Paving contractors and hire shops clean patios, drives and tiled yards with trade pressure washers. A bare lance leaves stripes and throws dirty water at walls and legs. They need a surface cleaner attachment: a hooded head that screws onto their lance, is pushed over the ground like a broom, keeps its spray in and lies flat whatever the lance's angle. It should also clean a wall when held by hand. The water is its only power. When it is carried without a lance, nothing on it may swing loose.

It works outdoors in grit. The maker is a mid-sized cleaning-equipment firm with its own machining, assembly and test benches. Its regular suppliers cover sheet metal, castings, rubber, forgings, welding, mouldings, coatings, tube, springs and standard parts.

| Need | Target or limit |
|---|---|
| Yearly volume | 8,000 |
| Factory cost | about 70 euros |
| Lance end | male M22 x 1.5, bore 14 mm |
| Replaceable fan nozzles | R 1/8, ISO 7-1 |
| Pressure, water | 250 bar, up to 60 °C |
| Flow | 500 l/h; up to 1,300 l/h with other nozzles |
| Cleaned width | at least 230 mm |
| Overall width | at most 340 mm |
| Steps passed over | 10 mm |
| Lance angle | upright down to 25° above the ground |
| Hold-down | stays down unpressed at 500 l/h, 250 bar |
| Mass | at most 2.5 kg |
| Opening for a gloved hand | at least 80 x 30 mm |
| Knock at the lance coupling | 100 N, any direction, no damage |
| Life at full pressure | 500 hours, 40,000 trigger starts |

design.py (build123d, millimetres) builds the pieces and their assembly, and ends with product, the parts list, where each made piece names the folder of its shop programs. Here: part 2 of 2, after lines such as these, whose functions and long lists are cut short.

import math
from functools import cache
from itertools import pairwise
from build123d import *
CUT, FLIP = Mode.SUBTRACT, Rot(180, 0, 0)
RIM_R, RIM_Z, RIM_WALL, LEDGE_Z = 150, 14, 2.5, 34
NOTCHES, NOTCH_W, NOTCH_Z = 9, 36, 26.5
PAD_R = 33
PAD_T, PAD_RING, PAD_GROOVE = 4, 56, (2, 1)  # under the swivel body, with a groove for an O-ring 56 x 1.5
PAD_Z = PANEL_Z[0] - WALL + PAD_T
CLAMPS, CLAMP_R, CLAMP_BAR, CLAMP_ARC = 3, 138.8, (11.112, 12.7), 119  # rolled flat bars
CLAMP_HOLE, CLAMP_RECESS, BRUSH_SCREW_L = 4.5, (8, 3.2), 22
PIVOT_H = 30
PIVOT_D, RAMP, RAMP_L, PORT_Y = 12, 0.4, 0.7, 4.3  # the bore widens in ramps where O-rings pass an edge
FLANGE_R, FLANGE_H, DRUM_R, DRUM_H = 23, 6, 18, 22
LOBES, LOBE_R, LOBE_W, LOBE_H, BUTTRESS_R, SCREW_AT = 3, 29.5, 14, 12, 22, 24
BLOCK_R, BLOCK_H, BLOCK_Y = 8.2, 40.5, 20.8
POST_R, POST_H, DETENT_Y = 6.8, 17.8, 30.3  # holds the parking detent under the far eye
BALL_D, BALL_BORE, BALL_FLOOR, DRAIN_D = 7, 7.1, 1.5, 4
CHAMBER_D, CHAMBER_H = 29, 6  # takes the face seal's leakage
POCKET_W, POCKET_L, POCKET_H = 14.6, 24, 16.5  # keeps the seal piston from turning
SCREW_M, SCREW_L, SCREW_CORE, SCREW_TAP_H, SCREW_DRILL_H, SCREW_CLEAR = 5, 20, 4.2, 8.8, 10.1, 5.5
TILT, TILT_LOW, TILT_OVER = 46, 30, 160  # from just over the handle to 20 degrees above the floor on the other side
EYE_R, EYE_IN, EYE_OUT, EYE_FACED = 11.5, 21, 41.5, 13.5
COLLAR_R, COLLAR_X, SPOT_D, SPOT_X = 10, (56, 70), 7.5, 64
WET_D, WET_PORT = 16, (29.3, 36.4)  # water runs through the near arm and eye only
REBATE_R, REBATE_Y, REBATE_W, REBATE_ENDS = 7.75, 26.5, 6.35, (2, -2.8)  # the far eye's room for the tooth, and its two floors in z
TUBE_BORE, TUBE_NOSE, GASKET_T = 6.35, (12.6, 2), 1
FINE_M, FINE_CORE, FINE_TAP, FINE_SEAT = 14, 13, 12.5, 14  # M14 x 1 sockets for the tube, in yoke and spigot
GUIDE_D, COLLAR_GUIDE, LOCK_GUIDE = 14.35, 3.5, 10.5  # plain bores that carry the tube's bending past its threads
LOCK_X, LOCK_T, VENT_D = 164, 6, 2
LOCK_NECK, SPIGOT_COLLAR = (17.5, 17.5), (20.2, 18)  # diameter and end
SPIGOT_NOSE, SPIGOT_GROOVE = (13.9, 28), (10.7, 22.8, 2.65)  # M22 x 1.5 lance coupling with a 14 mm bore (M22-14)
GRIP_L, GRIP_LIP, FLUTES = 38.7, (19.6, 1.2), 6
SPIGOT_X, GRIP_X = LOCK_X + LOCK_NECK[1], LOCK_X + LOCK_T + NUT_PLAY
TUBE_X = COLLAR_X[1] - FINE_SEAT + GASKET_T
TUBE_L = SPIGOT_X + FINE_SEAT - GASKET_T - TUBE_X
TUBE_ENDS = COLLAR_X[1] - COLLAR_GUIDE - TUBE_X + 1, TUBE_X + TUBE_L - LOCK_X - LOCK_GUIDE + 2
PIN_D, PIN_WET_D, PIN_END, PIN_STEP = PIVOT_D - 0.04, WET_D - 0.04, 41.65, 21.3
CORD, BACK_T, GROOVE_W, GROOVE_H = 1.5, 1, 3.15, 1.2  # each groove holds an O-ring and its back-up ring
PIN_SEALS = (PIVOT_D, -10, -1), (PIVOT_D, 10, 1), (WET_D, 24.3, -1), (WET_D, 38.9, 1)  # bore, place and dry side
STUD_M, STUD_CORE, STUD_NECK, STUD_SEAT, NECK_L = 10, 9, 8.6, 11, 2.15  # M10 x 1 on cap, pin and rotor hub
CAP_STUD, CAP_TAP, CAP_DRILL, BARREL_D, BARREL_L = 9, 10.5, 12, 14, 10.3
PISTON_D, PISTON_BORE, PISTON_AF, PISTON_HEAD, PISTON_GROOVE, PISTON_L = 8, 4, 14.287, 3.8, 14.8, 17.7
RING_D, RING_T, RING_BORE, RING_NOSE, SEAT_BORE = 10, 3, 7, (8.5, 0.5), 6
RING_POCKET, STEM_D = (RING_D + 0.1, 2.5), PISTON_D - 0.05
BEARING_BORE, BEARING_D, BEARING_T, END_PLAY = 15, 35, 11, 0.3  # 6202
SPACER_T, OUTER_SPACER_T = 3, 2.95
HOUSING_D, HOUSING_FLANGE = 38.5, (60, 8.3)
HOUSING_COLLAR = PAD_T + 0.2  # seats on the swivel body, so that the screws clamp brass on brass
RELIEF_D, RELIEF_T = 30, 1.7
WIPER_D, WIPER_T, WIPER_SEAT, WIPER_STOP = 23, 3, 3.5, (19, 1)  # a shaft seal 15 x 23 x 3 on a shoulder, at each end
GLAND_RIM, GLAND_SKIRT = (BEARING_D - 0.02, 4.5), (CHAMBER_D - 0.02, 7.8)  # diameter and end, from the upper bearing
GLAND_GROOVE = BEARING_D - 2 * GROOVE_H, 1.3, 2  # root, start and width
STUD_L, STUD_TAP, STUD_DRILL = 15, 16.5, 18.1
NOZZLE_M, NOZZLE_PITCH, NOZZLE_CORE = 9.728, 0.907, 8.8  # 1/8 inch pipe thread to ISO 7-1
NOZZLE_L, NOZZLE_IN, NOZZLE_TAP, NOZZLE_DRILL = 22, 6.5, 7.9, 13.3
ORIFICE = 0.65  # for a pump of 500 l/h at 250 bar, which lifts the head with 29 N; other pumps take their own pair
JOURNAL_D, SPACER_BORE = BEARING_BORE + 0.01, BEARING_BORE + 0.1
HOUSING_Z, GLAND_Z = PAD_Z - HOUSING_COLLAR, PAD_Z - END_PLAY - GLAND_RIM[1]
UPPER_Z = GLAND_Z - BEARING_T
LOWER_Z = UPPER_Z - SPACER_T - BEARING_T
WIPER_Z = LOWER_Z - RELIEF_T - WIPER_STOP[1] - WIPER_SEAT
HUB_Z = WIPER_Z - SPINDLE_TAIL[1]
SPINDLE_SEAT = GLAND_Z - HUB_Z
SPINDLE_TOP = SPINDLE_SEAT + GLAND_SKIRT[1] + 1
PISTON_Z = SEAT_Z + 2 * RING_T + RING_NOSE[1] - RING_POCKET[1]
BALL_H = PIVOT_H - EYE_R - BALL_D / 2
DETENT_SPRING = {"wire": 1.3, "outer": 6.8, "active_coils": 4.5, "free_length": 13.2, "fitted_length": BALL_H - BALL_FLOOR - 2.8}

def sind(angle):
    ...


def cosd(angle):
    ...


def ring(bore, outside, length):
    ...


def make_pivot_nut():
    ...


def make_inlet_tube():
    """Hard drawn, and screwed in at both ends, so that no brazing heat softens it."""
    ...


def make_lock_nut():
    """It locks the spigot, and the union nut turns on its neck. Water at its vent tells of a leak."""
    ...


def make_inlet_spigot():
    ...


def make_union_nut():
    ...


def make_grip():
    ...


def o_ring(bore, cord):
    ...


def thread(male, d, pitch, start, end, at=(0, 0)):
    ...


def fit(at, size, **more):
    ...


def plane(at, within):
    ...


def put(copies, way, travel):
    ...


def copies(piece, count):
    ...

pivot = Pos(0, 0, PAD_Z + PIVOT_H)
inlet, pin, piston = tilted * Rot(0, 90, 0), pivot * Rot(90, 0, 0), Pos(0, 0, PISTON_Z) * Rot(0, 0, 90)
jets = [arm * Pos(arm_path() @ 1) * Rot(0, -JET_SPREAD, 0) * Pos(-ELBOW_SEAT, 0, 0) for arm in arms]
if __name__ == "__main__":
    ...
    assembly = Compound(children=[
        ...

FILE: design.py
        pin * FLIP * Pos(0, 0, PIN_END) * Rot(0, 0, 30) * make_pivot_nut(),  # Pivot nut-1
        inlet * Pos(0, 0, TUBE_X) * make_inlet_tube(),  # Inlet tube-1
        inlet * Pos(0, 0, LOCK_X) * Rot(0, 0, 30) * make_lock_nut(),  # Lock nut-1
        *[inlet * Pos(0, 0, x) * ring(9.2, 12.9, GASKET_T) for x in (TUBE_X - GASKET_T, TUBE_X + TUBE_L)],  # Sealing washer
        inlet * Pos(0, 0, SPIGOT_X) * make_inlet_spigot(),  # Inlet spigot-1
        inlet * Pos(0, 0, SPIGOT_X + SPIGOT_GROOVE[1] + SPIGOT_GROOVE[2] / 2) * o_ring(10.5, 2),  # Inlet O-ring-1
        inlet * Pos(0, 0, GRIP_X + GRIP_LIP[1]) * make_union_nut(),  # Union nut-1
        inlet * Pos(0, 0, GRIP_X) * Rot(0, 0, 10) * make_grip(),  # Grip-1
    ])

    above, below, near, far, lance = (0, 0, 1), (0, 0, -1), (0, -1, 0), (0, 1, 0), (cosd(TILT), 0, sind(TILT))
    product = {
        "name": "Rotary surface cleaner for a pressure washer",
        "yearly": 8000,
        "pieces": {
            "Hood": {"folder": "hood", "material": "PP-GF30", "finish": "#7d7e80 plastic"},
            "Clamp bar": {"folder": "clamp_bar", "material": "stainless steel 304", "finish": "stainless steel"},
            "Swivel body": {"folder": "swivel_body", "material": "brass CW617N", "finish": "brass", "threads": [
                thread(False, SCREW_M, 0.8, 0, SCREW_TAP_H, (p.position.X, p.position.Y)) for p in PolarLocations(SCREW_AT, LOBES)]},
            "Detent spring": {"folder": "detent_spring", "material": "stainless steel 304", "finish": "stainless steel"},
            "Seal piston": {"folder": "seal_piston", "material": "stainless steel 303", "finish": "stainless steel"},
            "Seal spring": {"folder": "seal_spring", "material": "stainless steel 304", "finish": "stainless steel"},
            "Seal gland": {"folder": "seal_gland", "material": "brass C360", "finish": "brass"},
            "Bearing housing": {"folder": "bearing_housing", "material": "brass CW617N", "finish": "brass"},
            "Inner spacer": {"folder": "inner_spacer", "material": "brass C360", "finish": "brass"},
            "Bearing spacer": {"folder": "bearing_spacer", "material": "brass C360", "finish": "brass"},
            "Spindle": {"folder": "spindle", "material": "stainless steel 303", "finish": "stainless steel",
                        "threads": [thread(False, STUD_M, 1, NECK_L, STUD_TAP)]},
            "Rotor hub": {"folder": "rotor_hub", "material": "stainless steel 304", "finish": "stainless steel",
                          "threads": [thread(True, STUD_M, 1, NECK_L, STUD_L)]},
            "Rotor arm": {"folder": "rotor_arm", "material": "stainless steel 304", "finish": "stainless steel"},
            "Nozzle elbow": {"folder": "nozzle_elbow", "material": "stainless steel 304", "finish": "stainless steel"},
            "Yoke": {"folder": "yoke", "material": "brass CW617N", "finish": "brass", "threads": [
                {"male": False, "d": FINE_M, "pitch": 1, "from": [COLLAR_X[1] - COLLAR_GUIDE, 0, 0], "to": [COLLAR_X[1] - FINE_TAP, 0, 0]}]},
            "Pivot pin": {"folder": "pivot_pin", "material": "stainless steel 303", "finish": "stainless steel", "threads": [
                thread(False, STUD_M, 1, PIN_END - NECK_L, PIN_END - CAP_TAP),
                thread(True, STUD_M, 1, BARREL_L - PIN_END - NECK_L, BARREL_L - PIN_END - CAP_STUD)]},
            "Pivot cap": {"folder": "pivot_cap", "material": "brass C360", "finish": "brass", "threads": [thread(True, STUD_M, 1, -NECK_L, -CAP_STUD)]},
            "Pivot nut": {"folder": "pivot_nut", "material": "brass C360", "finish": "brass", "threads": [thread(False, STUD_M, 1, -BARREL_L, CAP_TAP - BARREL_L)]},
            "Inlet tube": {"folder": "inlet_tube", "material": "brass C260", "finish": "brass", "threads": [
                thread(True, FINE_M, 1, TUBE_NOSE[1], TUBE_ENDS[0]), thread(True, FINE_M, 1, TUBE_L - TUBE_ENDS[1], TUBE_L - TUBE_NOSE[1])]},
            "Lock nut": {"folder": "lock_nut", "material": "brass C360", "finish": "brass", "threads": [thread(False, FINE_M, 1, LOCK_GUIDE, LOCK_NECK[1])]},
            "Inlet spigot": {"folder": "inlet_spigot", "material": "brass C360", "finish": "brass", "threads": [thread(False, FINE_M, 1, 0, FINE_TAP)]},
            "Union nut": {"folder": "union_nut", "material": "brass C360", "finish": "brass"},
            "Grip": {"folder": "grip", "material": "PA6-GF30", "finish": "#858688 plastic"},
            "Brush ring": {"bought": "strip brush, PP bristles, 3 x 31, rolled to a ring of 292", "material": "PP", "finish": "black plastic",
                           "grams": 90},  # its back is a stainless channel
            "Brush screw": {"bought": f"TAPPING 3.5x{BRUSH_SCREW_L}", "material": "stainless steel 304", "finish": "stainless steel"},
            "Body screw, thread lock": {"bought": "ISO4762 M5x20", "material": "stainless steel 304", "finish": "stainless steel"},
            "Detent ball": {"bought": f"BALL {BALL_D}", "material": "stainless steel 420", "finish": "stainless steel"},
            **{f"Bearing {name} ring": {"bought": "ball bearing 6202-2RS, stainless, greased", "material": "stainless steel 420", "finish": "stainless steel",
                                        "grams": grams} for name, grams in (("outer", 31), ("inner", 14))},
            "Circlip": {"bought": "circlip DIN 471 15 x 1, stainless", "material": "stainless spring steel 301", "finish": "stainless steel",
                        "grams": 0.7, "flexible": True},
            "Seal ring": {"bought": "face seal ring 7 x 10 x 3.5 with a nose of 8.5, nickel-bound tungsten carbide, lapped", "material": "tungsten carbide",
                          "finish": "blackened steel"},
            "Seal seat": {"bought": "face seal seat 6 x 10 x 3, silicon carbide, lapped", "material": "ceramic", "finish": "blackened steel", "grams": 0.5},
            "Splash seal": {"bought": "radial shaft seal G 15 x 23 x 3, NBR", "material": "rubber NBR", "finish": "black rubber", "grams": 1.3},
            "Nozzle": {"bought": f"fan nozzle R1/8, 40 degrees, orifice {ORIFICE}, hardened stainless", "material": "stainless steel 420",
                       "finish": "stainless steel", "grams": 13, "threads": [thread(True, NOZZLE_M, NOZZLE_PITCH, -2.5, NOZZLE_IN)]},
            "Sealing washer": {"bought": "copper sealing washer 9 x 13 x 1", "material": "copper", "finish": "copper", "grams": 0.6},
            "Hood O-ring": {"bought": "ORING 56x1.5", "material": "rubber NBR"},
            "Gland O-ring": {"bought": "ORING 32.5x1.5", "material": "rubber NBR"},
            **{f"{name} O-ring": {"bought": f"ORING {size}", "material": "rubber NBR 90 Shore A"} for name, size in (
                ("Pivot", "9.5x1.5"), ("Eye", "13.5x1.5"), ("Piston", "5.5x1.5"), ("Cap", "8.5x1.5"), ("Hub", "8.5x1.5"), ("Inlet", "10.5x2"))},

            **{f"{name} back-up ring": {"bought": f"back-up ring {bore - 2 * GROOVE_H:g} x {bore} x {BACK_T}, PTFE, scarf cut", "material": "PTFE",
                                        "finish": "white plastic", "grams": 0.1, "flexible": True}
               for name, bore in (("Pivot", PIVOT_D), ("Eye", WET_D), ("Piston", PISTON_D))},
        },

        "bodies": {
            "head": ["Hood-1"],
            # The pin floats; the larger seals in the eye carry it with the yoke
            "inlet": ["Yoke-1", "Pivot pin-1", *(f"{place} {seal}-{k}" for place in ("Pivot", "Eye") for seal in ("O-ring", "back-up ring") for k in (1, 2)),
                      "Pivot cap-1", "Cap O-ring-1", "Pivot nut-1", "Inlet tube-1", "Lock nut-1", *copies("Sealing washer", 2), "Inlet spigot-1", "Inlet O-ring-1"],
            "ball": ["Detent ball-1"],
            "piston": ["Seal piston-1", "Seal ring-1", "Piston O-ring-1", "Piston back-up ring-1"],
            "nut": ["Union nut-1", "Grip-1"],
            "rotor": ["Spindle-1", "Seal seat-1", *copies("Bearing inner ring", 2), "Inner spacer-1", "Circlip-1", "Hub O-ring-1", "Rotor hub-1",
                      *copies("Rotor arm", 2), *copies("Nozzle elbow", 2), *copies("Nozzle", 2)],
        },
        "joins": [
            # Silver braze of a grade with nickel
            *([f"Rotor arm-{k}", other, "solder"] for k in (1, 2) for other in ("Rotor hub-1", f"Nozzle elbow-{k}")),
            # Thread lock; cap and nut are tightened to 15 N m, the tube to 30
            ["Pivot cap-1", "Pivot pin-1", "glue"], ["Pivot nut-1", "Pivot pin-1", "glue"], ["Inlet tube-1", "Yoke-1", "glue"],
            # Heat-cured epoxy seals the faces in their pockets, whose floors take the thrust
            ["Seal ring-1", "Seal piston-1", "glue"], ["Seal seat-1", "Spindle-1", "glue"],
            *([f"Bearing inner ring-{k}", "Spindle-1", "press"] for k in (1, 2)),
            ["Splash seal-1", "Bearing housing-1", "press"], ["Splash seal-2", "Seal gland-1", "press"],
            ["Grip-1", "Union nut-1", "overmould"],
        ],
        "joints": [
            {"name": "tilt", "type": "hinge", "on": "head", "moves": "inlet", "at": pivot.position, "axis": near,
             "range": [TILT_LOW - TILT, TILT_OVER - TILT], "holds_by": ["Detent ball-1", "Yoke-1"]},
            {"name": "detent", "type": "slide", "on": "head", "moves": "ball", "at": [0, DETENT_Y, PAD_Z + BALL_H], "axis": above, "range": [0, 1.5]},
            # The piston follows the spindle through its end play
            {"name": "seal", "type": "slide", "on": "head", "moves": "piston", "at": piston.position, "axis": above, "range": [0, END_PLAY]},
            {"name": "couple", "type": "hinge", "on": "inlet", "moves": "nut", "at": (inlet * Pos(0, 0, GRIP_X + 5)).position, "axis": lance},
            {"name": "rotor", "type": "hinge", "on": "head", "moves": "rotor", "at": [0, 0, UPPER_Z], "axis": above},
        ],
        "stops": [{"joint": "tilt", "at": end - TILT, "between": ["Yoke-1", "Swivel body-1"]} for end in (TILT_LOW, TILT_OVER)],
        "followers": [{"joint": "detent", "between": ["Detent ball-1", "Yoke-1"], "toward": 1},
                      {"joint": "seal", "between": ["Seal ring-1", "Seal seat-1"], "toward": -1}],
        "springs": [{"copy": "Detent spring-1", "from": ["head", [0, DETENT_Y, PAD_Z + BALL_FLOOR]],
                     "to": ["ball", [0, DETENT_Y, PAD_Z + BALL_FLOOR + DETENT_SPRING["fitted_length"]]]},
                    {"copy": "Seal spring-1", "from": ["piston", [0, 0, PISTON_Z + PISTON_HEAD]], "to": ["head", [0, 0, PAD_Z + POCKET_H]]}],
        "order": [
            {"group": "rotor", "steps": [
                {"put": ["Rotor hub-1"]}, put(["Rotor arm-1"], far, 20), put(["Rotor arm-2"], near, 20),
                *(put([f"Nozzle elbow-{k + 1}"], jet.x_axis.direction, 20) for k, jet in enumerate(jets)),
                *(put([f"Nozzle-{k + 1}"], -jet.z_axis.direction, 15) for k, jet in enumerate(jets)), put(["Hub O-ring-1"], above, 20)]},
            {"group": "nut", "steps": [{"put": ["Union nut-1"]}, put(["Grip-1"], -Vector(lance), 45)]},  # the grip is moulded in place
            {"group": "spigot", "steps": [{"put": ["Inlet spigot-1"]}, put(["Inlet O-ring-1"], lance, 15), put(["Sealing washer-2"], -Vector(lance), 20)]},
            {"group": "inlet", "steps": [
                {"put": ["Yoke-1"]},
                *(put([copy], lance, 45) for copy in ("Sealing washer-1", "Inlet tube-1", "Lock nut-1", "@nut", "@spigot"))]},
            {"group": "pin", "steps": [
                {"put": ["Pivot pin-1"]},
                *(put([f"{place} {seal}-{k}"], way, 60) for place, way in (("Pivot", far), ("Eye", near)) for seal in ("back-up ring", "O-ring") for k in (1, 2))]},
            {"group": "cap", "steps": [{"put": ["Pivot cap-1"]}, put(["Cap O-ring-1"], far, 15)]},
            {"group": "piston", "steps": [
                {"put": ["Seal piston-1"]}, put(["Seal ring-1"], below, 10),
                *(put([copy], above, 20) for copy in ("Seal spring-1", "Piston back-up ring-1", "Piston O-ring-1"))]},
            {"group": "gland", "steps": [{"put": ["Seal gland-1"]}, put(["Splash seal-2"], above, 10), put(["Gland O-ring-1"], above, 10)]},
            {"group": "spindle", "steps": [
                {"put": ["Spindle-1"]},
                put(["Bearing inner ring-1", "Bearing outer ring-1"], below, 50), put(["Inner spacer-1", "Bearing spacer-1"], below, 40),
                put(["Bearing inner ring-2", "Bearing outer ring-2"], below, 35), put(["Circlip-1"], below, 20), put(["Seal seat-1"], above, 10)]},
            {"group": "cartridge", "steps": [
                {"put": ["Bearing housing-1"]}, put(["Splash seal-1"], below, 20), put(["@spindle"], above, 55), put(["@gland"], above, 20)]},
            {"put": ["Swivel body-1"]},
            put(["Detent spring-1"], above, 45), put(["Detent ball-1"], above, 35), put(["@inlet"], above, 50), put(["@pin"], near, 90),
            put(["@cap"], near, 15), put(["Pivot nut-1"], far, 15),
            put(["Hood-1"], below, 60), put(["@piston"], below, 100), put(["Hood O-ring-1"], below, 75), put(["@cartridge"], below, 100),
            put(copies("Body screw, thread lock", LOBES), below, 85), put(["@rotor"], below, 60),
            put(["Brush ring-1"], below, 25), put(copies("Clamp bar", CLAMPS), below, 30), put(copies("Brush screw", NOTCHES), below, 45),
        ],
        "show": [{"move": {"tilt": 90 - TILT}, "seconds": 1}, {"move": {"couple": 360}, "seconds": 1},
                 {"move": {"tilt": TILT_OVER - TILT, "rotor": 900}, "seconds": 1.5, "steady": True},
                 {"move": {"tilt": TILT_LOW - TILT, "rotor": 2160}, "seconds": 2, "steady": True},
                 {"move": {"tilt": 0, "rotor": 2700}, "seconds": 1, "steady": True}],
        "tolerances": {
            "Hood": {"datums": [[0, PAD_R - 8, PAD_Z]], "features": [plane((0, PAD_R - 8, PAD_Z - PAD_T), 0.1),
                                                                     plane((0, PAD_RING / 2 + 0.7, PAD_Z - PAD_T + PAD_GROOVE[1]), 0.1)]},
            "Swivel body": {"datums": [[-DRUM_R, 0, 0], [-CHAMBER_D / 2, 0, 1]], "features": [
                fit((-CHAMBER_D / 2, 0, 1), "H8"), fit((PISTON_D / 2, 0, POCKET_H + 4), "H7", position=0.05, ra=0.4),
                *(fit((PIVOT_D / 2, -y, PIVOT_H), "H7", position=0.2, ra=0.4) for _, y, _ in PIN_SEALS[:2]),
                *(plane((0, side * BLOCK_Y, DRUM_H), 0.05) for side in (1, -1))]},
            "Yoke": {"datums": [[-WET_D / 2, -EYE_IN - 3, 0], [-10, -EYE_IN, 0]], "features": [
                *(fit((-WET_D / 2, -y, 0), "H7", ra=0.4) for _, y, _ in PIN_SEALS[2:]), fit((-PIVOT_D / 2, REBATE_Y, 0), "H7", position=0.08),
                *(plane((0, side * y, 10), 0.05) for side in (1, -1) for y in (EYE_IN, EYE_OUT)), fit((COLLAR_X[1] - 1, 0, GUIDE_D / 2), "H8")]},
            "Pivot pin": {"datums": [[PIN_D / 2, 0, 16]], "features": [
                fit((PIN_D / 2, 0, 16), "h6", ra=0.4), fit((PIN_WET_D / 2, 0, PIN_STEP + 1), "h6", ra=0.4),
                *(fit((bore / 2 - GROOVE_H, 0, z), "h9") for bore, z, _ in PIN_SEALS), plane((7, 0, PIN_END), 0.05), plane((5, 0, BARREL_L - PIN_END), 0.05)]},
            "Pivot nut": {"datums": [[6, 0, -BARREL_L]], "features": [plane((8, 0, 0), 0.05)]},
            "Seal piston": {"datums": [[STEM_D / 2, 0, 8], [RING_D / 2 - 1, 0, RING_POCKET[1]]], "features": [
                fit((STEM_D / 2, 0, 8), "h7", ra=0.8), fit((PISTON_D / 2 - GROOVE_H, 0, PISTON_GROOVE), "h9"), fit((RING_POCKET[0] / 2, 0, 1.5), "H8", position=0.06)]},
            "Bearing housing": {"datums": [[0, HOUSING_D / 2 - 0.5, HOUSING_COLLAR], [BEARING_D / 2, 0, -10]], "features": [
                fit((BEARING_D / 2, 0, -10), "H7", ra=1.6), fit((WIPER_D / 2, 0, WIPER_Z - HOUSING_Z + 2), "H8", position=0.1),
                plane((RELIEF_D / 2 + 1, 0, LOWER_Z - HOUSING_Z), 0.05)]},
            "Seal gland": {"datums": [[RELIEF_D / 2 + 1, 0, 0], [GLAND_RIM[0] / 2, 0, 4]], "features": [
                fit((GLAND_RIM[0] / 2, 0, 4), "h7"), fit((GLAND_SKIRT[0] / 2, 0, 5.5), "h7"), fit((GLAND_GROOVE[0] / 2, 0, 2), "h9"),
                fit((WIPER_D / 2, 0, 6), "H8", position=0.05), plane((RELIEF_D / 2 + 1, 0, GLAND_RIM[1]), 0.05)]},
            "Inner spacer": {"datums": [[9, 0, 0]], "features": [plane((9, 0, SPACER_T), 0.04)]},
            "Bearing spacer": {"datums": [[16, 0, 0]], "features": [plane((16, 0, OUTER_SPACER_T), 0.04)]},
            "Spindle": {"datums": [[JOURNAL_D / 2, 0, 25], [JOURNAL_D / 2 + 1, 0, SPINDLE_SEAT]], "features": [
                fit((JOURNAL_D / 2, 0, 25), "h5", ra=0.4),  # lies within 15 k6
                fit((RING_POCKET[0] / 2, 0, SPINDLE_TOP - 1.5), "H8", position=0.1), plane((JOURNAL_D / 2 - 0.2, 0, LOWER_Z - HUB_Z), 0.04)]},
            "Lock nut": {"datums": [[GUIDE_D / 2, 0, 8]], "features": [fit((GUIDE_D / 2, 0, 8), "H8")]},
            "Inlet spigot": {"datums": [[FINE_M / 2 + 1, 0, 0], [SPIGOT_NOSE[0] / 2, 0, SPIGOT_COLLAR[1] + 2]], "features": [
                fit((SPIGOT_NOSE[0] / 2, 0, SPIGOT_COLLAR[1] + 2), "h8"), fit((SPIGOT_GROOVE[0] / 2, 0, SPIGOT_GROOVE[1] + 1), "h9", ra=1.6)]},
        },
        "spec": {
            "size": [None, 2 * RIM_R, None], "use": "outdoor, wet", "celsius": [0, 60], "rpm": 3000,
            "mates": [["Union nut-1", "M22x1.5"]],
            "loads": [*({"in": copy, "bar": 250} for copy in ("Inlet spigot-1", "Inlet tube-1", "Yoke-1", "Pivot pin-1", "Swivel body-1", "Seal piston-1",
                                                              "Spindle-1", "Rotor hub-1", "Rotor arm-1", "Nozzle elbow-1")),
                      {"on": "Inlet spigot-1", "newtons": 100, "way": [-v for v in lance]}, {"joint": "tilt", "newtons": 100}],
            "flows": [{"of": "water", "bar": 250, "in": (inlet * Pos(0, 0, SPIGOT_X + SPIGOT_COLLAR[1] - 2)).position,
                       "out": (jet * Pos(0, 0, -2)).position, "bore": PISTON_BORE} for jet in jets],  # as far as the nozzles
        },
    }
